**Background**

A builder of wafer processing tools hands 300 mm wafers from one robot to another. The wafers arrive slightly off centre, and the second robot repeats the error. The builder needs a pass-through station that centres the wafers and tells the host which places are occupied. Notch angle doesn't matter here.

**Goals**

- Hold four wafers as two pairs. Each pair is served on its own by a two-blade robot, from the front or the rear.
- Wafer pitch within a pair is 10 mm. Lowest to highest wafer: 55 mm at most.
- Accept wafers of 299.8 to 300.2 mm (0.775 mm thick, 128 g), set down up to 1.2 mm off centre in any direction. The robots hold height within ±1 mm.
- Centre every wafer within ±0.2 mm.
- Touch only the outer 3 mm of a wafer, with no more than 15 N at any point.
- Release or centre a pair in 0.5 s.
- Keep wafers held if air or current fails.
- Report each place as full or empty, and each pair as held or released.

**Constraints**

- Cleanroom with downflow. No sliding or rolling surfaces above the lowest wafer; air that enters the housing must leave below the wafers. Charge must drain from wafer to earth.
- Size within 520 x 400 x 215 mm, without the host's plug and tube; mass 20 kg at most.
- Mounts flat on four M8 screws at 300 x 330 mm. Position must be adjustable by ±1 mm without loosening them.
- Supplies: 24 V DC and signals by a 25-pin D-sub (male on the unit); clean dry air, 0.4 to 0.6 MPa, by 6 mm tube.
- 150 units a year, at a works cost of about 5,000 euros.
- The maker is a small precision machine shop. It can pay for one small production tool, and one fitter assembles and sets each unit with hand tools.

# The design

## What the wafers and robots demand

Robots come from front and rear, so only the two sides are free for machinery. Everything that slides or rolls must sit below the lowest wafer. The load is small: a pair weighs 256 g. The hard cases are a wafer that jams while it is being centred, and too much force on its edge.

## Reaching the rim from the sides

| Choice | Taken | Alternative | Why it loses |
|---|---|---|---|
| Centring | Two opposed carriers, four pads a wafer | Three jaws at 120° | Two jaws stand 75 mm from the centreline, in the wafers' way in and out |
| | | Turning chuck and edge scanner | Holds the wafer's back, far inside the outer 3 mm |
| Pair | Both wafers on one rigid pair of carriers | Carriers for each wafer | Eight guides instead of four, against the cost aim |
| Closing | Spring | Air both ways | At 0.6 MPa an 8 mm bore with a 4 mm rod pulls 22.6 N; through this lever that is 22.6 x 96/36/2 = 30 N a side, twice the limit, and nothing holds the wafers if the air fails |
| Two stations | Linkages stacked in one base | A base for each station | Another 70 mm of drive space makes about 260 mm of height |

## Two linkages on one shaft

Each station has a rocker on a central shaft. Two pins, half a turn apart and 36 mm off the axis in y, drive equal 125 mm links to the left and right carriers. The carriers therefore move equally and oppositely, which two separate cylinders wouldn't ensure. The upper linkage is the lower one turned over, so both use the same rockers, links and pins.

Each carrier runs on a size 15 ball guide. Its post rises through a well in the deck and behind a wall window. Lower and upper guides lie at opposite y, 36 mm from the centreline, so the posts pass beside each other.

The stroke is 2 mm a side. Towards the outer end of a right pad, at 27.8°, this gives 2 x cos 27.8° = 1.77 mm. The largest wafer uses 0.35 mm of it, which leaves 1.42 mm for robot error.

## The spring closes; air only opens

The closing spring pulls 20.7 N open and 18.9 N on a wafer. The links share it, and the switch plunger takes a little: (18.9 - 0.3 x 138/36)/2 = 8.9 N a side, rising to 10.4 N open.

To open, the rod needs 20.7 x 36/96 = 7.8 N. At a regulated 0.35 MPa, below the lowest supply, the 8 mm cylinder gives 17.6 N less 4.9 N for its return spring, or 12.7 N. Its pusher slides in the rod eye and can't pull it, so air pressure never reaches a wafer.

Stops act on the rocker 138 mm from its axis. One turn of an M5 stop moves each carrier only 0.8 x 36/138 = 0.21 mm, fine enough to set by hand. Empty, the pads close to 299.5 mm, so every permitted wafer halts them before the stop. The shut stop contains a switch that reports the carriers shut, which with the fork sensors' signals means wafers held; a magnetic switch on the cylinder reports the pair released.

## Pads within a 10 mm pitch

A yoke carries the lower pads. A 4.5 mm spacer and a 5.5 mm finger make up the pitch to the upper ones. The tightest way in is in the upper station, between the lower pad tops and the fork sensor's upper arm, 3.7 mm apart; less the wafer's thickness, 2.9 mm is free.

Pads sit at ±24° on the right and ±14.5° on the left. A wafer that is off in y meets their outer ends, at 27.8° and 18.3°: a wedge of 23° a side, which locks at a friction of tan 23° = 0.42. Whether polished conductive PEEK stays below that is still to be measured.

Each ledge falls away from the face, so a wafer rests on its edge alone. With the carriers open, a ledge still reaches 150 - (149.75 + 2 cos 14.5° - 4.5) = 2.8 mm under a centred wafer.

Each yoke can be set ±0.3 mm sideways against a gauge disc. This removes the y error that the posts and shelves add up.

## Frame, downflow and charge

Floor, side plates, deck, walls and bridge form a screwed aluminium box. Steel would break the mass limit: the base plate alone weighs 4.2 kg in aluminium and would weigh about 12 kg in steel. Dowels in one hole and one slot locate the main plates without fighting each other.

Duct cheeks behind each window lead air down through the deck and floor. Channels under the base plate take it to the side edges, which stay open on a flat mount.

Charge runs from the pad through its screws, bare aluminium seats and nickel-plated carrier pieces to a bonding lead.

## What is made, and how

At 150 units, milling and laser-cutting need no moulds or dies, only simple jigs. The pad is the exception: 16 a unit make 2,400 a year, and its curved ledge suits a mould, so it gets the one tool.

| Pieces | Material | Process and what it asks |
|---|---|---|
| Base plate, frame, bridge | Aluminium 6061-T6, anodised | Milled; pockets with cutter radii |
| Yokes, fingers, brackets, rockers, links, rod eyes, stop block, manifold | The same | Milled; bearing seats reamed in one set-up |
| Spacers, shelves, posts, slide plates | Aluminium 6061-T6, nickel-plated | Milled; plating keeps them conductive |
| Covers, connector panel, cheeks, hose bracket, retainers | Stainless 304, 1 or 2 mm | Laser-cut, folded where needed; inside radius one thickness |
| Pins, shaft, rings, pushers, posts for springs and cylinders | Stainless 303 | Turned from round or hexagon bar |
| Adjuster blocks | Stainless 303 | Milled |
| Stop buttons | Stainless 440C | Turned, hardened, ground |
| Closing springs | Stainless 304 | Coiled |
| Wafer pads | Conductive PEEK | Moulded; 1° draft |
| Circuit boards | FR4 | Etched and soldered |

Guides, bearings, cylinders, valves, regulator, filter, switches, fork sensors, connectors and screws are bought.

## Building from the base up

1. Join floor and side plates, and clamp them to the base plate.
2. Fit guides, slide plates, posts, linkages, air parts and wiring while the base is open.
3. Lower the deck, with its walls, over the posts.
4. Fit and gauge the lower finger stacks, then the upper ones, which cover their screws.
5. Set the stops through the open front. Fit bridge, covers and adjusters.

## Check against the brief

| Target | Verdict |
|---|---|
| 520 x 400 x 215 mm | Met: 470 x 360, about 193 high over the sensor lead's loop |
| 20 kg | 18 kg estimated; to be weighed |
| Four wafers, 10 mm pitch, 55 mm range | Met: 10 and 48 mm; each pair has its own drive, and the 340 mm between the walls is open to front and rear |
| 1.2 mm placing error | Met with the fingers as drawn: 1.42 mm in the worst direction, largest wafer; to be checked again once the upper ones yield |
| ±1 mm robot height | Met: 2.9 mm free, 2 needed |
| Centring ±0.2 mm | **Missed** once a station opens: any wafer may then drift by an estimated 0.2 mm or more. While held: to be tested for single or equal wafers; **missed** for pairs that differ by more than about 0.15 mm |
| Outer 3 mm only | Met: ledges fall by 1° or more, and a wafer set down off centre tilts by under 0.1°, so only its edge touches |
| 15 N | Met at rest: 10.4/cos 27.8° = 11.8 N if one pad takes a whole side; impact on closing to be tested |
| 0.5 s | Opening (5.4 + 1 idle)/50 = 0.13 s, closing about 0.3 s; to be tested |
| Held without air or current | Met: the valves vent the cylinders at rest, and the spring holds with 8.9 N a side |
| Status reports | Met: two forks a level, two switches a station |
| Nothing rubbing above the wafers; air out below | Met: guides and linkages lie under the deck, below 90 mm, and the lowest wafer at 123.6 mm; air leaves under the base plate; particles to be tested |
| Charge drain | Path provided; resistance to be tested |
| Mounting, plug, air | Met: four 9 mm holes at 300 x 330 mm, male 25-pin D-sub, 6 mm push-in port, 0.35 MPa needed of at least 0.4 |
| ±1 mm adjustment | Met: ±1.5 mm, M6 screws in 9 mm holes, reached with the front and rear covers off |
| 150 a year; one production tool | Met: one mould, for the pad; the rest needs only simple jigs |
| One fitter, hand tools | To be tried on a first unit: mostly screws and clips, but link pins with 0.03 mm of interference need a hand press |
| 5,000 euros | Not costed; machining hours and bought parts must be added up before release. Shared carriers, repeated linkage parts and a single mould serve it |

The miss with unequal wafers is the price of rigid pairs. The pads seat on the larger wafer, and the smaller stays free in y by about 1.3 times the difference in diameter: ±0.5 mm with the two at opposite limits. Before release, the two upper fingers on each side must be joined and made to yield as one, by bending alone and equally left and right, so that each wafer is seated by its own pads, and must have centred unequal pairs within ±0.2 mm. This may cost a longer stroke and some margin against friction.

Other points stay open. At a friction of 0.35 the spring has little margin with two badly placed wafers; if the pads measure near that, they must move to wider angles, and the stroke be worked out anew. A wafer left in an opening station may drift by an estimated 0.2 mm or more until the next closing, which uses up the whole ±0.2 mm before the robot lifts it. Raising the blade first can't prevent this: the robots hold height only within ±1 mm, and the pads' faces stand 2.5 - 1.6 = 0.9 mm above the ledges, so a high blade lifts a wafer out and a low one misses it. Before release, the wafers must therefore lie on fixed, earthed ledges while only the pads' faces move, and centring has to pass a test on the blade, over that ±1 mm. Neither this change nor the yielding upper fingers are in the model yet: its ledges still move with the pads' faces, and its upper fingers are still separate and rigid. The host must close a station again on any wafer that stays. Centring in y depends on careful yoke setting. The lower pad of each pair lies under a finger that must come off first, and the deck lifts only after bridge, stacks and shelves. The lower pads' screws have only 1.5 mm of thread, so pad screws are tightened to no more than 0.1 N m.

design.py (build123d, millimetres) builds the pieces and their assembly, and ends with product, the parts list, where each made piece names the folder of its shop programs. Its other words: bodies: what moves as one, the first standing still; joins: how the copies of a body hold; joints: a tree, each at 0 in the pose drawn; stops: copies that meet at the end of a range; loops: pins that close a linkage; followers: pushed along until they touch; springs: their two ends; order: each copy with the way it comes from, and how far; show: about six seconds of the product at work; stands: false if it is held, hung or bolted down; mounted: what a wall, door or bench holds; part_of: the larger machine; yearly: how many are made in a year; spec: the ratings, loads, sizes and flows of such a product; drives: what moves each axis; tools: tool points with their payload; harnesses: wires and cables with their ends, holds and runs, cut to length. Part 1 of 4:

FILE: design.py
"""Wafer transport aligner for 300 mm wafers: two stations of two levels, each centred by a pair of air-driven finger carriers."""

from math import acos, atan2, cos, degrees, hypot, radians, sin, tan

from build123d import *


STAND, HANG = (Align.CENTER, Align.CENTER, Align.MIN), (Align.CENTER, Align.CENTER, Align.MAX)
UP, DOWN, RIGHT, LEFT, REAR, FRONT = (0, 0, 1), (0, 0, -1), (1, 0, 0), (-1, 0, 0), (0, 1, 0), (0, -1, 0)
BOTH = (1, -1)

# Metric coarse threads
PITCH = {2: 0.4, 2.5: 0.45, 3: 0.5, 4: 0.7, 5: 0.8, 6: 1, 8: 1.25}
CLEAR = {2: 2.4, 2.5: 2.9, 3: 3.4, 4: 4.5, 5: 5.5}
COUNTERBORE = {2.5: 5, 3: 6, 4: 8}
CAP_HEAD = {2: (3.8, 1.5), 2.5: (4.5, 2), 3: (5.5, 2.5), 4: (7, 3), 5: (8.5, 4), 6: (10, 5)}
PAN_HEAD, TRUSS_HEAD = {2: (4, 0.9, 1.6), 3: (5.6, 1.3, 2.4), 4: (8, 1.7, 3.1)}, (6.9, 0.3, 1.9)  # across, rim, height
NUT = {3: (5.5, 2.4), 4: (7, 3.2), 5: (8, 4.7), 6: (10, 5.2)}
THIN_NUT = {4: (7, 2), 5: (8, 2.5)}
WASHER_BORE, WASHER_D, WASHER_T = 6.4, 12, 1.6  # ISO 7089 M6
SUNK_HEAD, SUNK_CLEAR = 4.5, 2.2  # ISO 10642 M2
TIGHT, JOURNAL_PLAY = 0.01, 0.01  # bearing seats N7, backed by a flange or a retainer; journals g6, so that links and rockers go on by hand
DOWEL_FIT = 0.02  # dowels are tight on one side and free on the other
REAM_STOCK, LEAD_IN, GROOVE_PLAY = 0.2, 0.3, 0.05
CLIP_GROOVE, CLIP_T, CLIP_SLOT, CLIP_END = 3.2, 0.6, 0.65, 2  # DIN 6799

# Base plate and adjusters
BASE_W, BASE_D, BASE_T, BASE_CORNER, BASE_CHAMFER = 470, 360, 10, 3, 0.5
MOUNT_X, MOUNT_Y, MOUNT_HOLE = 150, 165, 9
ADJUSTER_X, ADJUSTER_Y, ADJUSTER_L, ADJUSTER_BAR, ADJUSTER_PITCH = 206, -162, 30, 10, 20
PUSH_Z, PUSH_L = BASE_T + ADJUSTER_BAR / 2, 25

# Frame
BODY_X, BODY_Y, PLATE_T, FRAME_CORNER = 230, 150, 8, 1
FLOOR_T, REBATE, SIDE_T, TONGUE_L = 10, 3, 9, 5
FLOOR_Z = BASE_T + FLOOR_T
DECK_UNDER, DECK_Z, WALL_Z, TOP_Z = 90, 98, 101, 188
SIDE_X, SIDE_Z, SIDE_TOP = BODY_X - PLATE_T / 2, FLOOR_Z - REBATE, DECK_UNDER + REBATE
GAP_X = 170
WALL_X = GAP_X + PLATE_T / 2
CLAMP_X, CLAMP_Y, CLAMP_HOLE, CLAMP_WASHER_D, CLAMP_WASHER_T = 70, 138, 9, 17, 3
FLOOR_SCREW_Y, FLOOR_THREAD = (-130, -65, 0, 65, 130), 8
FRAME_SCREW_Y, FRAME_THREAD = (-125, -65, 65, 125), 10.5
DOWEL_Y, DOWEL_D, DOWEL_L = (-95, 95), 4, 12  # ISO 2338
DOWEL_TIGHT, DOWEL_FREE = DOWEL_D - DOWEL_FIT, DOWEL_D + DOWEL_FIT
SIDE_DOWEL_OUT, DOWEL_SLOT_L, DOWEL_SLOT_DEPTH = 4, 6, 4.5  # each side plate on the floor, and the deck on both, has one dowel in a hole and one in a slot
WALL_DOWEL_SEAT = DOWEL_L / 2 + 0.5  # each wall has its front dowel in a hole of the deck, and its rear one in a slot
GREASE_PORT, GREASE_SCREW_L, BUTTON_HEAD = 8, 10, (14, 0.7, 4.4, 5)  # in line with each guide's nipple; the head of an ISO 7380 M8 (across, rim, height, key) seats on the side plate
WELL_X, WELL_W, WELL_D, WELL_R = 200, 38, 106, 6  # the deck's opening inside each tower
LEAD_HOLE_AT, LEAD_HOLE = (157, -11.5), 25
WINDOW_W, WINDOW_Z, WINDOW_R = 52, 107, 7
CHEEK_HOLE_Y, CHEEK_HOLE_Z = (50, 45), (113, 133, 153, 173)  # y in the right and the left wall
OPTION_HOLES = ([(y, z) for y in (-34, 34) for z in (109, 175)], [(65, 164), (65, 174)])  # closed by screws
BRIDGE_W, BRIDGE_HOLE, BRIDGE_CUT, CUT_R, BRIDGE_LAP, BRIDGE_NOTCH = 76, 50, 40, 10, 5, 80
BRIDGE_SCREW_Y, BRIDGE_THREAD = 29.5, 7.5
BRIDGE_Z = TOP_Z - PLATE_T
TEACH_D, TEACH_H, TEACH_FLANGE, TEACH_FLANGE_T, TEACH_SCREW_X = 6, 14, 40, 2, 15
TEACH_SPIGOT, SPIGOT_L, SPIGOT_PLAY = 8, 5, 0.03

# The downflow enters by the windows, passes the guides and the floor, and leaves sideways by channels under the base plate
VENT_X, VENT_HOLE, VENT_PITCH, VENT_GRID, VENT_R = 150, 9, 13, (6, 4), 8.5
VENT_L, VENT_W = (count * VENT_PITCH + 2 for count in VENT_GRID)
CHANNEL_DEPTH, EXHAUST_L, EXHAUST_W = 5, 32, 20  # the valves exhaust under the floor, into a channel of their own

# Covers
SHEET, THICK_SHEET, SEAM, BEND_RELIEF = 1, 2, 0.2, 0.5  # bends have an inside radius of one thickness
COVER_THREAD, PUSH_NOTCH = 6, 7
COVER_Z, LOW_SCREW_Z, SIDE_SCREW_Z, DECK_SCREW_Z = 12, 16, 51, 94
DECK_SCREW_X, FRONT_LOW_X, REAR_LOW_X = (-160, 0, 160), (-180, 0, 180), (-180, 0, 160)
FRONT_SCREWS = [*((x, DECK_SCREW_Z) for x in DECK_SCREW_X), *((x, LOW_SCREW_Z) for x in FRONT_LOW_X), (-SIDE_X, SIDE_SCREW_Z), (SIDE_X, SIDE_SCREW_Z)]
REAR_SCREWS = [*((x, DECK_SCREW_Z) for x in DECK_SCREW_X), *((x, LOW_SCREW_Z) for x in REAR_LOW_X), (-SIDE_X, SIDE_SCREW_Z)]
TOWER_SCREW_X, WALL_SCREW_Z = 215, (114, 178.5)
TOWER_SCREWS = [(TOWER_SCREW_X, DECK_SCREW_Z), *((WALL_X, z) for z in WALL_SCREW_Z)]
TOWER_NOTCH_L, TOWER_NOTCH_W = 25, 44
CHEEK_Y, CHEEK_FLANGE, CHEEK_GAP = 59, 20, 0.5  # a cheek ends that gap short of the deck and the tower cover
CHEEK_Z, CHEEK_H, CHEEK_L = (WALL_Z + TOP_Z) / 2, TOP_Z - WALL_Z - 2 * CHEEK_GAP, BODY_X - GAP_X - PLATE_T - CHEEK_GAP

# Connector panel
PANEL_X, PANEL_W, PANEL_H, PANEL_CORNER = 195.5, 50, 69.5, 2
PANEL_FOOT, PANEL_SCREWS = 27, [(178, 128), (212, 128)]
PANEL_STOP = (PANEL_X, BODY_Y - THICK_SHEET - 2 * SEAM - CAP_HEAD[4][0] / 2)  # a screw's head under the deck backs the free edge when plug or tube is pushed in
PLUG_AT, PLUG_CUT = (207.5, 57), (12.4, 43)
PLUG_POSTS, PLUG_PITCH, PLUG_ROWS, PLUG_MATED = 47.04, 2.77, 2.84, 6.5  # D-sub 25, IEC 60807-3
PLUG_PINS = (1, 2, 3, 4, 5, 6, 7, 11, 12, 14, 15, 16, 17, 18, 20, 24, 25)
PLUG_FLANGE_T, PLUG_BACK, PLUG_POST_HOLE, PLUG_DIMPLES = 0.8, 10, 3.1, (-14, -9, -4, 4, 9, 14)
AIR_AT, AIR_THREAD, AIR_OUT, AIR_IN, AIR_FLATS, AIR_NUT_T = (185.5, 76), 12, 19.5, 14, 14, 4
PUSH_IN_R, TUBE_R, RELEASE_H = 5.3, 3.05, 3  # push-in port for 6 mm tube, ISO 14743
EARTH_AT, EARTH_WASHER_T = (185, 39.5), 0.5
LUG_D, LUG_T, LUG_L, LUG_BARREL = 8, 0.8, 12, 3.4  # DIN 46234
BOND_Y = 62  # where each carrier's bonding lead is screwed to the floor

# Wafer pads: SEMI M1 wafer, 300 x 0.775
POCKET_R, LEVEL_PITCH, STATION_PITCH = 149.75, 10, 38
# Empty, as drawn, the fingers shut to 299.5. Any wafer of 299.8 to 300.2 halts them short of their stop, so the spring seats all four pads on its rim
STROKE = 2  # of each carrier: the open faces admit 1.7 of offset in x and 4.2 in y, and all four ledges stay under such a wafer
PAD_L, PAD_W, PAD_T, PAD_CHAMFER, PAD_CORNER = 21, 8, 2.5, 0.2, 0.5
PAD_SCREW_R, PAD_SCREW_PITCH = 4.5, 6  # M2 at 0.1 N m, a quarter of what strips a yoke's wing
LEDGE_L, LEDGE_ROOT, LEDGE_W, LEDGE_TIP, LEDGE_H, LEDGE_CROWN = 4.5, 0.5, 9.5, 4, 1.6, 12
LEDGE_RISE, LEDGE_HOLLOW, LEDGE_FALL = 14, 10, 1  # the slope at the face runs out on that radius to the slope at the tip
PAD_DRAFT = 1  # on all sides but the one that pushes the rim
LEDGE_CORNER = 1  # the mould's cutter leaves it round

# Yokes, spacers and fingers, measured from the wafer's axis: wide on the right, narrow on the left
YOKE_Z, WING_T, ROOT_T, GROOVE, SPACER_T = 120.5, 4, 10.5, 1.5, 4.5
FINGER_T = LEVEL_PITCH - SPACER_T
TIP_R, TIP_OUT, TIP_IN, TIP_CORNER, BACK_CORNER, NECK_R = 151.5, 9, -7.5, 1, 3, 2.5
HEEL_RUN, BACK_STEP, ROOT_PLAY, SPACER_HEEL = 2, 2, 0.5, 4.5
ROOT_X, ROOT_GAP, BAR_X, BAR_W = 157, 17, 164, 46
YOKE_SCREW_X, YOKE_SCREW_Y, FINGER_SUNK, CORNER_RELIEF = 172, 16, 3.5, 3.2
YOKE_PLAY = 0.6  # in its groove and round its screws: a yoke is set sideways until both pads bear on a gauge disc that the teaching pin centres
YOKE_HOLE, YOKE_COUNTERBORE = 3 + YOKE_PLAY, 6.5  # M3: ISO 273 coarse, DIN 974
FINGER_DOWEL_D, FINGER_DOWEL_L, FINGER_DOWEL_SEAT = 2.5, 12, 2.2  # ISO 2338: tight in the finger, clear in the spacer, free in the yoke
FINGER_DOWEL_TIGHT, FINGER_DOWEL_FREE = FINGER_DOWEL_D - DOWEL_FIT, FINGER_DOWEL_D + DOWEL_FIT
FINGER_DOWEL_SPARE = 0.5  # drilled past the reamer; 0.9 of the wing stays under the drill's point
WIDE = dict(angle=24, back=166, root=30, neck=146, heel=(154, 27.5), finger_heel=153, seat=(163, -13), spacer=(152, 63), screws=[(161.5, 35.5), (161.5, 45.5)], dowels=[(161.5, 40.5), (161.5, 57)])
NARROW = dict(angle=14.5, back=163.5, root=22, neck=152, heel=(154, 23), finger_heel=154, seat=(158.2, -12.5), spacer=(152, 46), screws=[(159.5, 32), (159.5, 42)], dowels=[(160, 26), (160, 37)])

# Sensor boards and brackets, measured from the board's middle
BOARD_Z, BOARD_W, BOARD_H, BOARD_T, BOARD_NOTCH = (130, 169), 30.5, 37, 1.6, (0.8, 8.5)
BOARD_SCREWS = [(-13.25, 6.5), (-13.25, -16.5), (13.25, 16.5)]
SOCKET_AT = (9, -15)
FORKS = [(-3, -6.5), (3, 7.8)]
FORK_L, FORK_W, FORK_H, FORK_GAP, FORK_BASE, FORK_SLIT = 18.6, 4.2, 15.2, 10, 3, 1.2
FORK_LEADS = [(-1, -7.3), (1, -7.3), (-1, 6.3), (0, 8.3), (1, 6.3)]
BOARD_HOLE, BOARD_CORNER, FORK_LEAD_HOLE = 2.2, 1, 0.7
BRACKET_W, UPPER_BRACKET_W, BRACKET_T, BRACKET_FOOT, BRACKET_CORNER, TAIL_X = 33, 31, 3, -28.5, 5, 6
BRACKET_R, RELIEF_R = 1.6, 1.1  # inside corners as the cutters leave them
RELIEF_X, RELIEF_Y, RELIEF_W, RELIEF_DEPTH = (-10.5, 13.5), (-19.5, -11), 11.5, 1.5
TIE_HOLE, TIE_AT, TIE_W = 4.5, (5, -24.5), 2.5
SLEEVE_X, SLEEVE_D, SLEEVE_L = 9.5, 4.5, 5.5
TAIL_END = -42  # the tail backs the lead through the deck's hole
BRACKET_SCREW_Y, BRACKET_SCREW_Z, BRACKET_THREAD = 10.5, 128, 6

# Carriers
SHELF_X, SHELF_W, SHELF_T, SHELF_CORNER = 165, 42, 10, 3
SHELF_Z = YOKE_Z + GROOVE - SHELF_T
POST_X, POST_T, POST_W, POST_SCREW_PITCH, SHELF_SCREW_Y, SHELF_DOWEL_Y = 184, 12, 20, 10, 8, 16
SHELF_THREAD, POST_THREAD = 9.5, 10
LOWER_HEAD, LOWER_HORN, POST_CORNER, POST_R = (-24, 104, 126), (23, 138), 8, (10, 6)
UPPER_POST_TOP, UPPER_NECK, POST_TIES = 168, 11, [(-30, 163), (-41, 140), (-41, 82)]  # the top tie lies clear of the yoke's seat

# Slides on size 15 miniature ball guides
GUIDE_X, GUIDE_Y, GUIDE_H = 163, 36, 16
RAIL_L, RAIL_W, RAIL_H, RAIL_PITCH, RAIL_SUNK, RACE_D, RACE_Z, RACE_PLAY = 110, 15, 10, 40, 4.5, 2.4, 7.2, 0.03
BLOCK_L, BLOCK_W, BLOCK_H, BLOCK_PITCH, BLOCK_THREAD = 43.4, 32, 12, 25, 4.5
BLOCK_SCREWS = [(i * BLOCK_PITCH / 2, j * BLOCK_PITCH / 2) for i in BOTH for j in BOTH]
END_CAP_L, END_CAP_STEP, WIPER_L, NIPPLE_Z = 6.2, 0.3, 1.5, 12.8
WIPER_SCREW_Y, WIPER_SCREW_Z, WIPER_THREAD = 12, 9, 5
RAIL_SEAT_X, RAIL_SEAT_L, RAIL_SEAT_R = 165, 128, 5.5
RAIL_SEAT, POST_SEAT, SLIDE_T, SLIDE_SUNK, SLIDE_LIP = 1, 1, 9, 4.5, (3, 2)  # rail, block and post each lie against a milled edge
RAIL_Z = FLOOR_Z - RAIL_SEAT
SLIDE_L, SLIDE_Z = 2 * (POST_X + POST_T - GUIDE_X), RAIL_Z + GUIDE_H
SLIDE_TOP = SLIDE_Z + SLIDE_T
FOOT_Z = SLIDE_TOP - POST_SEAT

# Linkage of the lower station; the upper one's is the same, turned over
LINK_Z, LINK_L, LINK_EYE, LINK_W = 49, 125, 15, 8
SMALL_BEARING, LARGE_BEARING = (4, 5.6, 9, 4), (8, 10.6, 16, 5)  # 684 and 688: bore, inner ring, outside, width
BEARING_FLANGE, BEARING_FLANGE_T, BALL_CIRCLE, BALL_D, SHIELD_D, SHIELD_SUNK = 10.3, 1, 6.5, 1.3, 7.9, 0.2
EYE_SEAT, HUB_SEAT = SMALL_BEARING[2] - TIGHT, LARGE_BEARING[2] - TIGHT
PIN_D, PIN_TIGHT, PIN_FOOT, PIN_COLLAR, JOURNAL_L = SMALL_BEARING[0], 0.03, 7.5, 5.5, SMALL_BEARING[3]
LINK_T = JOURNAL_L - BEARING_FLANGE_T
COLLAR_H = LINK_Z - JOURNAL_L / 2 - SLIDE_TOP
ARM_PIN, LEVER_PIN = (12, GUIDE_Y), (18, -96)
ROCKER_PINS = [ARM_PIN, (-ARM_PIN[0], -ARM_PIN[1]), LEVER_PIN]
SLIDE_PIN_X = ARM_PIN[0] + LINK_L
HUB_D, HUB_H, HUB_LIP, HUB_BORE, LEVER_W = 24, 12, 1.5, 14, 10
LEVER_END, LEVER_CORNER = [(-LEVER_W / 2, -144), (LEVER_W / 2, -144)], 2
ROCKER_OUTLINE = [(19, 42), (7, 42), (-13, 5), (-19, -42), (-LEVER_W / 2, -48), *LEVER_END, (LEVER_W / 2, -109), (25, -102), (25, -90), (LEVER_W / 2, -78), (LEVER_W / 2, -22), (13, -5)]
ROCKER_Z, ROCKER_CORNER, LINK_NECK_R = SLIDE_TOP - HUB_H, 5.5, 6
RETAINER_SCREW_R, RETAINER_EAR, RETAINER_D, RETAINER_NECK_R, RETAINER_ANGLE = 16, 9, 22, 4, 72
HUB_SPACER_T, RING_BORE = HUB_H - 2 * LARGE_BEARING[3], LARGE_BEARING[0] + 0.1
SHAFT_TOP, SHAFT_DRAW = 2 * LINK_Z - ROCKER_Z + HUB_SPACER_T, 0.5  # the journal ends short of the stack, so that the nut clamps the inner rings
SHAFT_FLANGE, SHAFT_FLANGE_T, SHAFT_SPIGOT, SHAFT_SHOULDER, SHAFT_SCREW_R, SHAFT_STUD_L = 36, 4, 10, 10.5, 13, 11
# The stops lie 12 behind the front cover, where two spanners set and lock them on the finished machine; a turn changes the pocket by 0.4
STOP_Y, STOP_W, STOP_GAP, STOP_T, STOP_H, STOP_FIX_X, STOP_L, OPEN_STOP_L = -138, 52, 36, 10, 44, 10.5, 30, 20
PLUNGER_D, PLUNGER_L, PLUNGER_PLAY, PLUNGER_TRAVEL = 2, 8, 0.04, 2  # the stop switch is set to close on a gauge disc of 300.3, and its face then lies at 299.5
STOP_Z, STOP_CORNER, STOP_THREAD, STOP_TIP, STOP_FLATS = SLIDE_TOP - PLATE_T / 2, 3.2, 5, 3.8, 4
BUTTON_D, BUTTON_T, BUTTON_FOOT, BUTTON_TIGHT = 7, 1.5, 4.5, 0.02
EYE_L, EYE_NECK, EYE_NECK_R, EYE_SHANK, EYE_BORE, EYE_BORE_L, EYE_VENT = 24, 8.5, 3.5, 10, 6.5, 13, 1.5
PUSHER_L, PUSHER_PLAY, PUSHER_HEAD, PUSHER_THREAD = 12.5, 0.06, 4, 10.5
CYLINDER_X, CYLINDER_PORT, BREATHER, PORT_FACE, TAIL_W, RETRACTED_L, ROD_THREAD = 124, 14, 52, 6.7, 8, 74, 12  # ISO 6432, 8 x 10
TAIL_BORE, TAIL_PLAY, TAIL_FLOAT, TAIL_POST_D, TAIL_POST_HEX = 4, 0.04, 0.1, 10, (13, 16)
ROD_SPARE = 1  # the rod is drawn as the fingers shut; it then goes that much further home, and the pusher leaves the eye's face
ROD_D, PISTON_D, PISTON_L, PISTON_PLAY, CHAMBER, AIRWAY = 4, 8, 11, 0.04, (23, 44), 2
PISTON_AT, ROD_SHOULDER = CHAMBER[0] + PISTON_L / 2 + ROD_SPARE, RETRACTED_L + ROD_SPARE
BARREL_D, SWITCH_ANGLE, BAND_SCREW_Y = 9.3, -45, -7.3
SWITCH_SIZE, SWITCH_Y, BAND_W, BAND_T, BAND_SLIT = (4, 5, 15), BARREL_D / 2 + 0.8, 5, 0.6, 0.8
SWITCH_LEAD = (0, 9.2, SWITCH_SIZE[2] / 2)
THROTTLE_ANGLES, THROTTLE_PORT = (90, 40), (17, 0, 8)
SPRING_Y, SPRING_Z, SPRING_L, SPRING_D, SPRING_WIRE, SPRING_NECK = -13, 53.5, 51, 8, 1, 2.5
STUD_L = {3: 8, 4: 9.5, 6: 9.5}
ANCHOR_NECK_L, ANCHOR_HEAD, ANCHOR_HEAD_T = 9, 4.5, 1
HOOK = (SPRING_NECK + SPRING_WIRE) / 2  # how far a hook reaches past its anchor's axis

# Air and electrics in the base
MANIFOLD_AT, MANIFOLD_L, MANIFOLD_W, MANIFOLD_H = (143, -128), 40, 36, 14
GALLERY_L, RISER_D, PORT_THREAD, VALVE_THREAD = 29, 2.5, 6, 5
MANIFOLD_SCREWS, VALVE_X, EXHAUST_Y = [(-15.5, -13.5), (15.5, 13.5)], (5.5, -5.5), -8
EXHAUST_AT = (MANIFOLD_AT[0], MANIFOLD_AT[1] + EXHAUST_Y)
VALVE_SCREWS, VALVE_H, VALVE_PORT_Y, VALVE_PORT_Z = [(2.8, -13.5), (-2.8, 13.5)], 16, -5.2, 25
VALVE_W, VALVE_L, COIL_L, COIL_LEAD_Z, SPOOL_D, SPOOL_Z = 10, 34, 30, 10, 4, 8
FITTING_L = 17
REGULATOR_AT, REGULATOR_SCREWS, REGULATOR_PORT = (209, -76), [(8.5, -15), (-8.5, 15)], (21, 14)
REGULATOR_W, REGULATOR_H, UNIT_FOOT, GAUGE_Z, GAUGE_D, GAUGE_H = 22, 36, 3, 29.5, 16, 12
FILTER_Y, FILTER_Z, FILTER_THREAD = 58, AIR_AT[1], 5  # on the right side plate, within reach from the rear
FILTER_L, FILTER_D, FILTER_FOOT, FILTER_SCREWS = 54, 14, 4, [(-11, -5), (-11, 5)]
HOSE_BRACKET_AT, HOSE_BRACKET_W, HOSE_BRACKET_H, HOSE_BRACKET_FOOT, HOSE_BRACKET_SCREWS = (42, -118), 26, 60, 18, [(12, -7), (12, 7)]
HOSE_Z, GROMMET_HOLE, GROMMET_D, GROMMET_LIP = 52, 6.5, 9, 1.5
INTERFACE_AT, INTERFACE_L, INTERFACE_W, INTERFACE_HOLE, PILLAR_H = (105, 100), 90, 54, 3.2, 8
INTERFACE_SCREWS = [(x, y) for x in (-41, 41) for y in (-23, 23)]
SADDLE_H, SADDLE_W, SADDLE_BRIDGE, SADDLE_FOOT, SADDLE_SCREW = 6, 9, 5, 2, 8
SADDLES = {"right": (100, 0, 90), "right turn": (68, 52, 180), "left": (-100, 0, 90), "left turn": (-60, 52, 0), "rear": (10, 104, 90),
           "middle": (42, 0, 180), "drive turn": (42, 56, 0), "front": (42, -58, 0), "front right": (108, -64, 90), "front left": (-28, -80, 90), "host": (182, 100, 90),
           "lower stop": (92, -108, 0), "upper stop": (-92, -108, 180)}
SWITCH_PLUG = (70, -124, 25)  # each stop switch's lead parts here, within reach from the front

# Nets, in the order of the pins
HOST_NETS = ["VIN", "WAFER1R", "WAFER2R", "WAFER3R", "WAFER4R", "OPEN_L", "SHUT_L", "VALVE_L", "VALVE_U", "GND", "WAFER1L", "WAFER2L", "WAFER3L", "WAFER4L", "FRAME", "OPEN_U", "SHUT_U"]
SENSOR_NETS = [[["+24V", f"WAFER{a}{side}", f"WAFER{b}{side}", "GND"] for a, b in ((2, 1), (3, 4))] for side in "RL"]
DRIVE_NETS = [("+24V", "COIL_L"), ("+24V", "COIL_U"), *((net, "GND") for net in ("SHUT_L", "OPEN_L", "SHUT_U", "OPEN_U"))]


def linkage_at(travel):
    """With the carriers that far out: the rod's travel, and where the tip of a stop screw meets the lever."""
    reach, arm = hypot(SLIDE_PIN_X + travel, GUIDE_Y), hypot(*ARM_PIN)
    swing = atan2(ARM_PIN[1], ARM_PIN[0]) - atan2(GUIDE_Y, SLIDE_PIN_X + travel) - acos((arm**2 + reach**2 - LINK_L**2) / (2 * arm * reach))
    rod = (Vector(CYLINDER_X, LEVER_PIN[1]) - Vector(LEVER_PIN).rotate(Axis.Z, -degrees(swing))).length - (CYLINDER_X - LEVER_PIN[0])
    return round(rod, 2), (LEVER_W / 2 + BUTTON_T) / cos(swing) + (STOP_TIP / 2 - STOP_Y) * tan(abs(swing))


SHUT_STOP_X = LEVER_W / 2 + BUTTON_T
ROD_OPEN, OPEN_STOP_X = linkage_at(STROKE)


# Features


def facing(way, x, y, z):
    """A place whose z axis points that way."""
    return Plane((x, y, z), x_dir=UP if way[2] == 0 else RIGHT, z_dir=way).location


def drill(places, diameter, depth):
    with Locations(*places):
        Cylinder(diameter / 2, depth, align=HANG, mode=Mode.SUBTRACT)


def tap_blind(places, size, depth):
    drill(places, size - PITCH[size], depth + 3 * PITCH[size])
    drill(places, size, depth)


def ream(places, diameter, depth):
    """A fitting hole with a lead-in."""
    drill(places, diameter, depth)
    with Locations(*places):
        Cone(diameter / 2, diameter / 2 + LEAD_IN, LEAD_IN, align=HANG, mode=Mode.SUBTRACT)


def ream_blind(places, diameter, depth, spare=1):
    drill(places, round(diameter - REAM_STOCK, 1), depth + spare)
    ream(places, diameter, depth)


def dowel_slots(places, angle, depth=DOWEL_SLOT_DEPTH):
    with BuildSketch(*places) as slots:
        SlotOverall(DOWEL_SLOT_L, DOWEL_FREE, rotation=angle)
    extrude(slots.sketch, -depth, mode=Mode.SUBTRACT)


def sunk(size):
    """The depth of a cap screw's counterbore."""
    return size + 0.4


def counterbore(places, size, depth, head=None):
    drill(places, CLEAR[size], depth)
    drill(places, COUNTERBORE[size], head or sunk(size))


def countersink(places, depth):
    drill(places, SUNK_CLEAR, depth)
    with Locations(*places):
        Cone(1, SUNK_HEAD / 2, SUNK_HEAD / 2 - 1, align=HANG, mode=Mode.SUBTRACT)


def turn(*profile, mode=Mode.ADD):
    """Revolves (radius, z) points about z."""
    with BuildSketch(Plane.XZ) as section:
        Polygon(*profile, align=None)
    revolve(section.sketch, Axis.Z, mode=mode)


def hexagon(flats, z, height, mode=Mode.ADD):
    with BuildSketch(Plane.XY.offset(z)) as section:
        RegularPolygon(flats / 2, 6, major_radius=False)
    extrude(section.sketch, height, mode=mode)


def corners(sketch, *points):
    return [sketch.vertices().sort_by_distance((*point, 0))[0] for point in points]


def thread_end(size, length):
    """The profile of a shank that hangs from z = 0."""
    return [(0, -length), (0.38 * size, -length), (size / 2, 0.12 * size - length), (size / 2, 0)]


def stud_end(size, length):
    """The same, with a DIN 76 thread relief under its shoulder."""
    root, relief = size / 2 - 0.8 * PITCH[size], 3 * PITCH[size]
    return [*thread_end(size, length)[:3], (size / 2, -relief), (root, -relief), (root, 0)]


def spigot_end(bore):
    """The profile of a spigot that hangs from z = 0."""
    radius = (bore - SPIGOT_PLAY) / 2
    return [(0, -SPIGOT_L), (radius - 0.5, -SPIGOT_L), (radius, 0.5 - SPIGOT_L), (radius, 0)]


def press_end(diameter, length):
    """The profile of a foot that hangs from z = 0 and is pressed or slid into a bore."""
    return [(0, -length), (diameter / 2 - 0.2, -length), (diameter / 2, 2 * LEAD_IN - length), (diameter / 2, 0)]


def clip_end(diameter, shoulder, z):
    """The profile of a journal from its shoulder to its end, with the groove of a clip that lies at z."""
    radius, groove = diameter / 2, CLIP_GROOVE / 2
    return [(radius, shoulder), (radius, z), (groove, z), (groove, z + CLIP_SLOT), (radius, z + CLIP_SLOT), (radius, z + CLIP_END - LEAD_IN), (radius - LEAD_IN, z + CLIP_END), (0, z + CLIP_END)]


def hexagon_body(flats, height):
    """The profile over a hexagon's corners from z = 0, chamfered 30 degrees at both ends."""
    face, corner = flats / 2 - 0.1, flats / 2 / cos(radians(30)) + 0.1
    rise = (corner - face) * tan(radians(30))
    return [(face, 0), (corner, rise), (corner, height - rise), (face, height)]


# Base and frame


def make_base_plate():
    with BuildPart() as plate:
        Box(BASE_W, BASE_D, BASE_T, align=STAND)
        chamfer(plate.edges().filter_by(Axis.Z), BASE_CORNER)
        with BuildSketch():
            with Locations(*[(i * VENT_X, 0) for i in BOTH]):
                RectangleRounded(VENT_L, VENT_W, VENT_R)
            with Locations(EXHAUST_AT):
                SlotOverall(EXHAUST_L, EXHAUST_W)
        extrude(amount=BASE_T, mode=Mode.SUBTRACT)
        chamfer(plate.edges().group_by(Axis.Z)[-1], BASE_CHAMFER)
        with BuildSketch():
            with PolarLocations(VENT_X, 2):
                Rectangle(BASE_W / 2, VENT_W, align=(Align.MIN, Align.CENTER))
            with Locations(EXHAUST_AT):
                Rectangle(BASE_W / 2, EXHAUST_W, align=(Align.MIN, Align.CENTER))
        extrude(amount=CHANNEL_DEPTH, mode=Mode.SUBTRACT)
        drill([(i * MOUNT_X, j * MOUNT_Y, BASE_T) for i in BOTH for j in BOTH], MOUNT_HOLE, BASE_T)
        drill([(i * CLAMP_X, j * CLAMP_Y, BASE_T) for i in BOTH for j in BOTH], 6, BASE_T)  # M6
        drill([(i * ADJUSTER_X + j * ADJUSTER_PITCH / 2, ADJUSTER_Y, BASE_T) for i in BOTH for j in BOTH], 5, BASE_T)  # M5
    return plate.part


def make_adjuster_block():
    with BuildPart() as block:
        Box(ADJUSTER_L, ADJUSTER_BAR, ADJUSTER_BAR, align=STAND)
        drill([(i * ADJUSTER_PITCH / 2, 0, ADJUSTER_BAR) for i in BOTH], CLEAR[5], ADJUSTER_BAR)
        drill([facing(FRONT, 0, -ADJUSTER_BAR / 2, ADJUSTER_BAR / 2)], 5, ADJUSTER_BAR)  # M5
    return block.part


def around(centre, points):
    return [(centre[0] + x, centre[1] + y) for x, y in points]


RAIL_SCREWS = [(i * (GUIDE_X + k * RAIL_PITCH), i * j * GUIDE_Y) for j in BOTH for i in BOTH for k in (-1, 0, 1)]
SHAFT_SCREWS = [(SHAFT_SCREW_R * cos(radians(a)), SHAFT_SCREW_R * sin(radians(a))) for a in (90, 210, 330)]
STOP_FIXES = [(i * STOP_FIX_X, STOP_Y) for i in BOTH]
CYLINDER_POSTS = [(i * CYLINDER_X, LEVER_PIN[1]) for i in BOTH]
BOND_SCREWS = [(i * GUIDE_X, j * BOND_Y) for i in BOTH for j in BOTH]
SPRING_POSTS = [(SLIDE_PIN_X - SPRING_L, j * GUIDE_Y + SPRING_Y) for j in BOTH]
SADDLE_SCREWS = [(x - SADDLE_SCREW * cos(radians(a)), y - SADDLE_SCREW * sin(radians(a))) for x, y, a in SADDLES.values()]


def make_floor():
    tapped = {
        3: RAIL_SCREWS + PANEL_SCREWS + SADDLE_SCREWS + around(MANIFOLD_AT, MANIFOLD_SCREWS) + around(REGULATOR_AT, REGULATOR_SCREWS)
        + around(HOSE_BRACKET_AT, [(-x, y) for x, y in HOSE_BRACKET_SCREWS]) + around(INTERFACE_AT, INTERFACE_SCREWS),
        4: SHAFT_SCREWS + STOP_FIXES + SPRING_POSTS + BOND_SCREWS,
        6: CYLINDER_POSTS,
    }
    with BuildPart() as floor:
        Box(2 * BODY_X, 2 * BODY_Y, FLOOR_T, align=STAND)
        chamfer(floor.edges().filter_by(Axis.Z), FRAME_CORNER)
        with Locations(*[(i * SIDE_X, 0, FLOOR_T) for i in BOTH]):
            Box(PLATE_T + 2 * SEAM, 2 * BODY_Y, REBATE, align=HANG, mode=Mode.SUBTRACT)
        with BuildSketch(Plane.XY.offset(FLOOR_T)):  # rail seats, open to the rebates
            with GridLocations(2 * RAIL_SEAT_X, 2 * GUIDE_Y, 2, 2):
                RectangleRounded(RAIL_SEAT_L, RAIL_W + GROOVE_PLAY, RAIL_SEAT_R)
        extrude(amount=-RAIL_SEAT, mode=Mode.SUBTRACT)
        counterbore([facing(DOWN, i * SIDE_X, y, 0) for i in BOTH for y in FLOOR_SCREW_Y], 3, FLOOR_T)
        drill([(i * CLAMP_X, j * CLAMP_Y, FLOOR_T) for i in BOTH for j in BOTH], CLAMP_HOLE, FLOOR_T)
        with GridLocations(VENT_PITCH, VENT_PITCH, *VENT_GRID):
            drill([(i * VENT_X, 0, FLOOR_T) for i in BOTH], VENT_HOLE, FLOOR_T)
        drill([(EXHAUST_AT[0] + x, EXHAUST_AT[1], FLOOR_T) for x in VALVE_X], VENT_HOLE, FLOOR_T)
        ream([(0, 0, FLOOR_T)], SHAFT_SPIGOT, FLOOR_T)
        ream([(i * SIDE_X, DOWEL_Y[0], FLOOR_T - REBATE) for i in BOTH], DOWEL_FREE, FLOOR_T)
        dowel_slots([facing(UP, i * SIDE_X, DOWEL_Y[1], FLOOR_T - REBATE) for i in BOTH], 90)
        for size, points in tapped.items():
            drill([(x, y, FLOOR_T) for x, y in points], size, FLOOR_T)
        tap_blind([facing(FRONT, x, -BODY_Y, LOW_SCREW_Z - BASE_T) for x in FRONT_LOW_X], 3, COVER_THREAD)
        tap_blind([facing(REAR, x, BODY_Y, LOW_SCREW_Z - BASE_T) for x in REAR_LOW_X], 3, COVER_THREAD)
    return floor.part


def make_side_plate():
    """Its tongues stand in the rebates of the floor and the deck, clear of their shoulders: the dowels alone locate it."""
    height = SIDE_TOP - SIDE_Z
    with BuildPart() as plate:
        Box(PLATE_T, 2 * BODY_Y, height, align=STAND)
        with Locations((PLATE_T / 2, 0, height / 2)):
            Box(SIDE_T, 2 * BODY_Y, height - 2 * TONGUE_L, align=(Align.MAX, Align.CENTER, Align.CENTER))
        chamfer(plate.edges().filter_by(Axis.Z).group_by(Axis.X)[-1], FRAME_CORNER)
        tap_blind([facing(DOWN, 0, y, 0) for y in FLOOR_SCREW_Y], 3, FLOOR_THREAD)
        tap_blind([(0, y, height) for y in FRAME_SCREW_Y], 4, FRAME_THREAD)
        ream_blind([facing(UP, 0, 0, height), *[facing(DOWN, 0, y, 0) for y in DOWEL_Y]], DOWEL_TIGHT, DOWEL_L - SIDE_DOWEL_OUT)
        drill([facing(RIGHT, PLATE_T / 2, j * GUIDE_Y, RAIL_Z + NIPPLE_Z - SIDE_Z) for j in BOTH], GREASE_PORT, SIDE_T)
        tap_blind([facing((0, j, 0), 0, j * BODY_Y, SIDE_SCREW_Z - SIDE_Z) for j in BOTH], 3, COVER_THREAD)
        tap_blind([facing(LEFT, PLATE_T / 2 - SIDE_T, y, z) for z, y in around((FILTER_Z - SIDE_Z, FILTER_Y), FILTER_SCREWS)], 3, FILTER_THREAD)
    return plate.part


def make_deck():
    thick = WALL_Z - DECK_UNDER
    with BuildPart() as deck:
        with BuildSketch() as plan:
            Rectangle(2 * BODY_X, 2 * BODY_Y)
            chamfer(plan.vertices(), FRAME_CORNER)
            with Locations(*[(i * WELL_X, 0) for i in BOTH]):
                RectangleRounded(WELL_W, WELL_D, WELL_R, mode=Mode.SUBTRACT)
        extrude(amount=thick)
        with Locations((0, 0, thick)):
            Box(2 * GAP_X, 2 * BODY_Y, WALL_Z - DECK_Z, align=HANG, mode=Mode.SUBTRACT)
        with Locations(*[(i * SIDE_X, 0, 0) for i in BOTH]):
            Box(PLATE_T + 2 * SEAM, 2 * BODY_Y, REBATE, align=STAND, mode=Mode.SUBTRACT)
        drill([(i * LEAD_HOLE_AT[0], i * LEAD_HOLE_AT[1], thick) for i in BOTH], LEAD_HOLE, thick)
        ream([(0, 0, DECK_Z - DECK_UNDER)], TEACH_SPIGOT, thick)
        drill([(i * TEACH_SCREW_X, 0, thick) for i in BOTH], 3, thick)  # M3
        drill([(*PANEL_STOP, thick)], 4, thick)  # M4
        drill([(i * x, y, thick) for i in BOTH for x in (WALL_X, SIDE_X) for y in FRAME_SCREW_Y], CLEAR[4], thick)
        ream([facing(DOWN, SIDE_X, 0, REBATE)], DOWEL_FREE, thick)
        dowel_slots([facing(DOWN, -SIDE_X, 0, REBATE)], 0)
        ream_blind([(i * WALL_X, DOWEL_Y[0], thick) for i in BOTH], DOWEL_FREE, WALL_DOWEL_SEAT)
        dowel_slots([facing(UP, i * WALL_X, DOWEL_Y[1], thick) for i in BOTH], 90, WALL_DOWEL_SEAT)
        tap_blind([facing((0, j, 0), x, j * BODY_Y, DECK_SCREW_Z - DECK_UNDER) for j in BOTH for x in (-TOWER_SCREW_X, *DECK_SCREW_X, TOWER_SCREW_X)], 3, COVER_THREAD)
    return deck.part


def wall(side):
    height = TOP_Z - WALL_Z
    with BuildPart() as plate:
        with BuildSketch(Plane.YZ):
            Rectangle(2 * BODY_Y, height, align=(Align.CENTER, Align.MIN))
            with Locations((0, height)):
                RectangleRounded(WINDOW_W, 2 * (TOP_Z - WINDOW_Z), WINDOW_R, mode=Mode.SUBTRACT)
                Rectangle(BRIDGE_NOTCH, 2 * BRIDGE_LAP, mode=Mode.SUBTRACT)
        extrude(amount=PLATE_T / 2, both=True)
        through = [(j * CHEEK_HOLE_Y[side], z) for j in BOTH for z in CHEEK_HOLE_Z] + OPTION_HOLES[side]
        drill([facing(RIGHT, PLATE_T / 2, y, z - WALL_Z) for y, z in through], 3, PLATE_T)  # M3
        tap_blind([facing(DOWN, 0, y, 0) for y in FRAME_SCREW_Y], 4, FRAME_THREAD)
        ream_blind([facing(DOWN, 0, y, 0) for y in DOWEL_Y], DOWEL_TIGHT, DOWEL_L / 2)
        tap_blind([(0, j * BRIDGE_SCREW_Y, height - BRIDGE_LAP) for j in BOTH], 3, BRIDGE_THREAD)
        tap_blind([facing((0, j, 0), 0, j * BODY_Y, z - WALL_Z) for j in BOTH for z in WALL_SCREW_Z], 3, COVER_THREAD)
    return plate.part


def make_right_wall():
    return wall(0)


def make_left_wall():
    return wall(1)


def make_bridge():
    """Its lapped ends lie in the walls' notches, and its shoulders keep the walls apart."""
    end = GAP_X + PLATE_T
    with BuildPart() as bridge:
        with BuildSketch():
            Rectangle(2 * end, BRIDGE_W)
            Circle(BRIDGE_HOLE / 2, mode=Mode.SUBTRACT)
            with Locations(*[(i * end, 0) for i in BOTH]):
                RectangleRounded(2 * BRIDGE_CUT, BRIDGE_CUT, CUT_R, mode=Mode.SUBTRACT)
        extrude(amount=PLATE_T)
        with Locations(*[(i * WALL_X, 0, 0) for i in BOTH]):
            Box(PLATE_T + GROOVE_PLAY, BRIDGE_W, PLATE_T - BRIDGE_LAP, align=STAND, mode=Mode.SUBTRACT)
        counterbore([(i * WALL_X, j * BRIDGE_SCREW_Y, PLATE_T) for i in BOTH for j in BOTH], 3, PLATE_T)
    return bridge.part


def make_teaching_pin():
    flange, pin = TEACH_FLANGE / 2, TEACH_D / 2
    with BuildPart() as part:
        turn(*spigot_end(TEACH_SPIGOT), (flange, 0), (flange, TEACH_FLANGE_T), (pin, TEACH_FLANGE_T), (pin, TEACH_H - LEAD_IN), (pin - LEAD_IN, TEACH_H), (0, TEACH_H))
        drill([(i * TEACH_SCREW_X, 0, TEACH_FLANGE_T) for i in BOTH], CLEAR[3], TEACH_FLANGE_T)
    return part.part


# Covers


def flat_cover(right, screws, notches=()):
    """Lies flat, with its lower edge on the x axis."""
    with BuildPart() as cover:
        with BuildSketch():
            with Locations((-BODY_X, 0)):
                Rectangle(BODY_X + right, DECK_UNDER - SEAM - COVER_Z, align=Align.MIN)
            Rectangle(2 * (GAP_X - SEAM), DECK_Z - COVER_Z, align=(Align.CENTER, Align.MIN))
            with Locations(*[(x, z - COVER_Z) for x, z in screws]):
                Circle(CLEAR[3] / 2, mode=Mode.SUBTRACT)
            for x in notches:
                with Locations((x, 0)):
                    SlotCenterToCenter(2 * (PUSH_Z - COVER_Z), PUSH_NOTCH, rotation=90, mode=Mode.SUBTRACT)  # lets the push screw reach the floor
        extrude(amount=SHEET)
    return cover.part


def make_front_cover():
    return flat_cover(BODY_X, FRONT_SCREWS, (-ADJUSTER_X, ADJUSTER_X))


def make_rear_cover():
    return flat_cover(GAP_X - SEAM, REAR_SCREWS)


def angle_section(plane, leg_x, leg_y, thick=SHEET):
    """A bent sheet's section: the outer corner at the plane's origin, the legs along -x and -y."""
    with BuildSketch(plane) as section:
        Polygon((0, 0), (-leg_x, 0), (-leg_x, -thick), (-thick, -thick), (-thick, -leg_y), (0, -leg_y), align=None)
        fillet(corners(section, (-thick, -thick)), thick)
        fillet(corners(section, (0, 0)), 2 * thick)
    return section.sketch


def make_tower_cover():
    """The outer side, with the front, the rear and the top folded from it."""
    width, half, height, bend = BODY_X + SHEET - GAP_X, BODY_Y + SHEET, TOP_Z + SHEET - DECK_UNDER, 2 * SHEET + BEND_RELIEF
    with BuildPart() as cover:
        extrude(angle_section(Plane((width, half, 0)), width, half), height - bend)
        extrude(angle_section(Plane((width, 0, height), x_dir=RIGHT, z_dir=FRONT), width, height), half - bend, dir=REAR)
        with Locations((0, BODY_Y, 0)):
            Box(width - bend, SHEET, height - SHEET - SEAM, align=Align.MIN)
        with Locations((0, 0, height - SHEET)):
            Box(width - bend, half, SHEET, align=Align.MIN)
        drill([facing(REAR, x - GAP_X, half, z - DECK_UNDER) for x, z in TOWER_SCREWS], CLEAR[3], SHEET)
        mirror(about=Plane.XZ)
        with BuildSketch(Plane.XY.offset(height)):  # gives way to the upper sensor's plug and lead
            RectangleRounded(2 * TOWER_NOTCH_L, TOWER_NOTCH_W, CUT_R)
        extrude(amount=-SHEET, mode=Mode.SUBTRACT)
    return cover.part

def make_connector_panel():
    """The face, with a foot folded back from it."""
    with BuildPart() as panel:
        extrude(angle_section(Plane((0, 0, 0), x_dir=REAR, z_dir=LEFT), PANEL_FOOT, PANEL_H, THICK_SHEET), PANEL_W / 2, both=True)
        chamfer(panel.edges().filter_by(Axis.Y).group_by(Axis.Z)[-1], PANEL_CORNER)
        with BuildSketch(Plane.XZ):
            with Locations((PLUG_AT[0] - PANEL_X, PLUG_AT[1] - FLOOR_Z)):
                Rectangle(*PLUG_CUT)
                SlotCenterToCenter(PLUG_POSTS, PLUG_POST_HOLE, rotation=90)  # the posts' holes are open to the cut-out
        extrude(amount=THICK_SHEET, mode=Mode.SUBTRACT)
        for (x, z), diameter in ((AIR_AT, AIR_THREAD + 2 * SEAM), (EARTH_AT, CLEAR[4])):
            drill([facing(REAR, x - PANEL_X, 0, z - FLOOR_Z)], diameter, THICK_SHEET)
        drill([(x - PANEL_X, y - BODY_Y, THICK_SHEET) for x, y in PANEL_SCREWS], CLEAR[3], THICK_SHEET)
    return panel.part


def cheek(mirrored=False):
    """Leads the air that enters a window down into the base."""
    with BuildPart() as part:
        extrude(angle_section(Plane.XY, CHEEK_L, CHEEK_FLANGE), CHEEK_H / 2, both=True)
        with BuildSketch(Plane.YZ):
            with Locations(*[(sum(CHEEK_HOLE_Y) / 2 - CHEEK_Y, z - CHEEK_Z) for z in CHEEK_HOLE_Z]):
                SlotCenterToCenter(CHEEK_HOLE_Y[0] - CHEEK_HOLE_Y[1], CLEAR[3])
        extrude(amount=-SHEET, mode=Mode.SUBTRACT)
        if mirrored:
            mirror(about=Plane.XY, mode=Mode.REPLACE)
    return part.part


def make_duct_cheek():
    return cheek()


def make_opposite_duct_cheek():
    return cheek(mirrored=True)


# Finger stacks


def on_pad(hand, radial, along):
    """A point in plan, from its place across and along the pad."""
    a = radians(hand["angle"])
    return radial * cos(a) - along * sin(a), radial * sin(a) + along * cos(a)


def pad_screws(hand):
    return [on_pad(hand, POCKET_R + PAD_SCREW_R, k * PAD_SCREW_PITCH / 2) for k in BOTH]


def tip_outline(hand):
    """From the neck round the tip to the back edge."""
    inner, outer = on_pad(hand, TIP_R, TIP_IN), on_pad(hand, TIP_R, TIP_OUT)
    return [(hand["neck"], inner[1]), inner, outer, (hand["back"] - BACK_CORNER, outer[1]), (hand["back"], outer[1] - BACK_CORNER)]


def pad_seat(hand, top):
    back, inner = hand["seat"]
    with BuildSketch(Plane.XY.offset(top)) as seat:
        Polygon(*[on_pad(hand, r, t) for r, t in ((back, inner), (back, PAD_L), (TIP_R - PAD_W, PAD_L), (TIP_R - PAD_W, inner))], align=None)
        fillet(corners(seat, on_pad(hand, back, inner)), NECK_R)
    extrude(seat.sketch, -PAD_T, mode=Mode.SUBTRACT)
    drill([(x, y, top) for x, y in pad_screws(hand)], 2, top)  # M2


def yoke(hand):
    """Its groove lies on the shelf and its back against the post, along which it is set"""
    tip, heel, half = tip_outline(hand), hand["heel"], BAR_W / 2
    throat, step = (ROOT_X, heel[1] - HEEL_RUN), [(hand["back"], half + BACK_STEP), (hand["back"] + BACK_STEP, half)]
    with BuildPart() as part:
        with BuildSketch() as plan:
            Polygon((BAR_X, 0), (BAR_X, ROOT_GAP), (ROOT_X, ROOT_GAP), throat, heel, *tip, *step, (POST_X, half), (POST_X, 0), align=None)
            fillet(corners(plan, tip[0], throat, *step), NECK_R)
            fillet(corners(plan, heel, *tip[1:3]), TIP_CORNER)
            with Locations((BAR_X - 1, ROOT_GAP - 1)):
                Circle(CORNER_RELIEF / 2, mode=Mode.SUBTRACT)  # corner relief for the sensor bracket
        extrude(amount=ROOT_T)
        with Locations((0, hand["root"], WING_T)):
            Box(POST_X, BODY_Y, ROOT_T, align=Align.MIN, mode=Mode.SUBTRACT)
        with Locations((0, 0, WING_T)):
            Box(ROOT_X, BODY_Y, ROOT_T, align=Align.MIN, mode=Mode.SUBTRACT)
        Box(POST_X, (SHELF_W + YOKE_PLAY) / 2, GROOVE, align=Align.MIN, mode=Mode.SUBTRACT)
        pad_seat(hand, WING_T)
        drill([(x, y, WING_T) for x, y in hand["screws"]], 2.5, WING_T)  # M2.5
        ream_blind([(x, y, WING_T) for x, y in hand["dowels"]], FINGER_DOWEL_FREE, FINGER_DOWEL_SEAT, FINGER_DOWEL_SPARE)
        drill([(YOKE_SCREW_X, YOKE_SCREW_Y, ROOT_T)], YOKE_HOLE, ROOT_T)
        drill([(YOKE_SCREW_X, YOKE_SCREW_Y, ROOT_T)], YOKE_COUNTERBORE, sunk(3))
        tap_blind([facing(LEFT, BAR_X, BRACKET_SCREW_Y, BRACKET_SCREW_Z - YOKE_Z)], 2, BRACKET_THREAD)
        mirror(about=Plane.XZ)
    return part.part


def make_wide_yoke():
    return yoke(WIDE)


def make_narrow_yoke():
    return yoke(NARROW)


def spacer(hand):
    (nose, end), back, root = hand["spacer"], hand["back"], hand["root"] + ROOT_PLAY
    with BuildPart() as part:
        with BuildSketch():
            Polygon((ROOT_X, root), (back, root), (back, end - BACK_CORNER), (back - BACK_CORNER, end), (nose, end), (ROOT_X, root + SPACER_HEEL), align=None)
        extrude(amount=SPACER_T / 2, both=True)
        drill([(x, y, SPACER_T / 2) for x, y in hand["screws"]], CLEAR[2.5], SPACER_T)
        drill([(x, y, SPACER_T / 2) for x, y in hand["dowels"]], CLEAR[FINGER_DOWEL_D], SPACER_T)
    return part.part


def make_wide_spacer():
    return spacer(WIDE)


def make_narrow_spacer():
    return spacer(NARROW)


def finger(hand, mirrored=False):
    tip, root = tip_outline(hand), hand["root"] + ROOT_PLAY
    with BuildPart() as part:
        with BuildSketch() as plan:
            Polygon((hand["finger_heel"], root), *tip, (hand["back"], root), align=None)
            fillet(corners(plan, tip[0]), NECK_R)
            fillet(corners(plan, *tip[1:3]), TIP_CORNER)
        extrude(amount=FINGER_T)
        pad_seat(hand, FINGER_T)
        counterbore([(x, y, FINGER_T) for x, y in hand["screws"]], 2.5, FINGER_T, FINGER_SUNK)
        ream([(x, y, FINGER_T) for x, y in hand["dowels"]], FINGER_DOWEL_TIGHT, FINGER_T)
        if mirrored:
            mirror(about=Plane.XZ, mode=Mode.REPLACE)
    return part.part


def make_wide_rear_finger():
    return finger(WIDE)


def make_wide_front_finger():
    return finger(WIDE, mirrored=True)


def make_narrow_front_finger():
    return finger(NARROW)


def make_narrow_rear_finger():
    return finger(NARROW, mirrored=True)


def ledge_form():
    """The crown's section, run round the hollow and straight on to the tip."""
    centre = Pos(0, 0, LEDGE_H) * Rot(0, -LEDGE_RISE, 0) * Pos(0, 0, LEDGE_HOLLOW)
    run_out = centre * Rot(0, LEDGE_RISE - LEDGE_FALL, 0) * Pos(0, 0, -LEDGE_HOLLOW)
    with BuildPart(mode=Mode.PRIVATE) as form:
        with BuildSketch(run_out * Plane.YZ.location) as crown:
            Circle(LEDGE_CROWN, align=(Align.CENTER, Align.MAX))
        extrude(crown.sketch, -LEDGE_L)
        revolve(crown.sketch, Axis(centre.position, FRONT), 2 * LEDGE_RISE)
    return form.part


def pad_bar():
    """Its face, through x = 0, is hollowed to the pocket's circle. A wafer that is off in y meets the outer ends, 3.8 degrees further round than the pads' middles:
    a wedge of 23 degrees a side, which friction under 0.4 can't lock"""
    with BuildPart(mode=Mode.PRIVATE) as bar:
        Box(2 * PAD_W, PAD_L, PAD_T, align=STAND)
        draft(bar.faces().filter_by(Axis.Z, reverse=True), Plane.XY, PAD_DRAFT)
        drill([Pos(-POCKET_R, 0, PAD_T) * Rot(0, 0, 180)], 2 * POCKET_R, PAD_T)
        fillet([bar.edges().sort_by_distance((0, k * PAD_L / 2, PAD_T / 2))[0] for k in BOTH], PAD_CORNER)
        chamfer(bar.edges().sort_by_distance((0, 0, PAD_T))[0], PAD_CHAMFER)
    return bar.part


def make_wafer_pad():
    """The crowned ledge falls toward the wafer's middle, so that only the edge lies on it, and the opening fingers set the wafer down on the robot's blade.
    It is steepest at the face: a wafer that starts to follow one opening carrier slips there first, and so stays in the middle."""
    with BuildPart() as pad:
        with BuildSketch() as ledge:
            Polygon((LEDGE_ROOT, LEDGE_W / 2), (-LEDGE_L, LEDGE_TIP / 2), (-LEDGE_L, -LEDGE_TIP / 2), (LEDGE_ROOT, -LEDGE_W / 2), align=None)
            fillet(ledge.vertices().group_by(Axis.X)[0], LEDGE_CORNER)
        extrude(amount=PAD_T)
        draft([face for face in pad.faces().group_by(Axis.Z)[1] if face.center().X < -1], Plane.XY, PAD_DRAFT)
        add(ledge_form(), mode=Mode.INTERSECT)
        add(pad_bar())
        countersink([(PAD_SCREW_R, k * PAD_SCREW_PITCH / 2, PAD_T) for k in BOTH], PAD_T)
    return pad.part


def board_outline(width, bottom=None):
    (x, y), half = BOARD_NOTCH, width / 2
    return [(half, BOARD_H / 2), (x, BOARD_H / 2), (x, y), (-half, y), *(bottom or [(-half, -BOARD_H / 2), (half, -BOARD_H / 2)])]
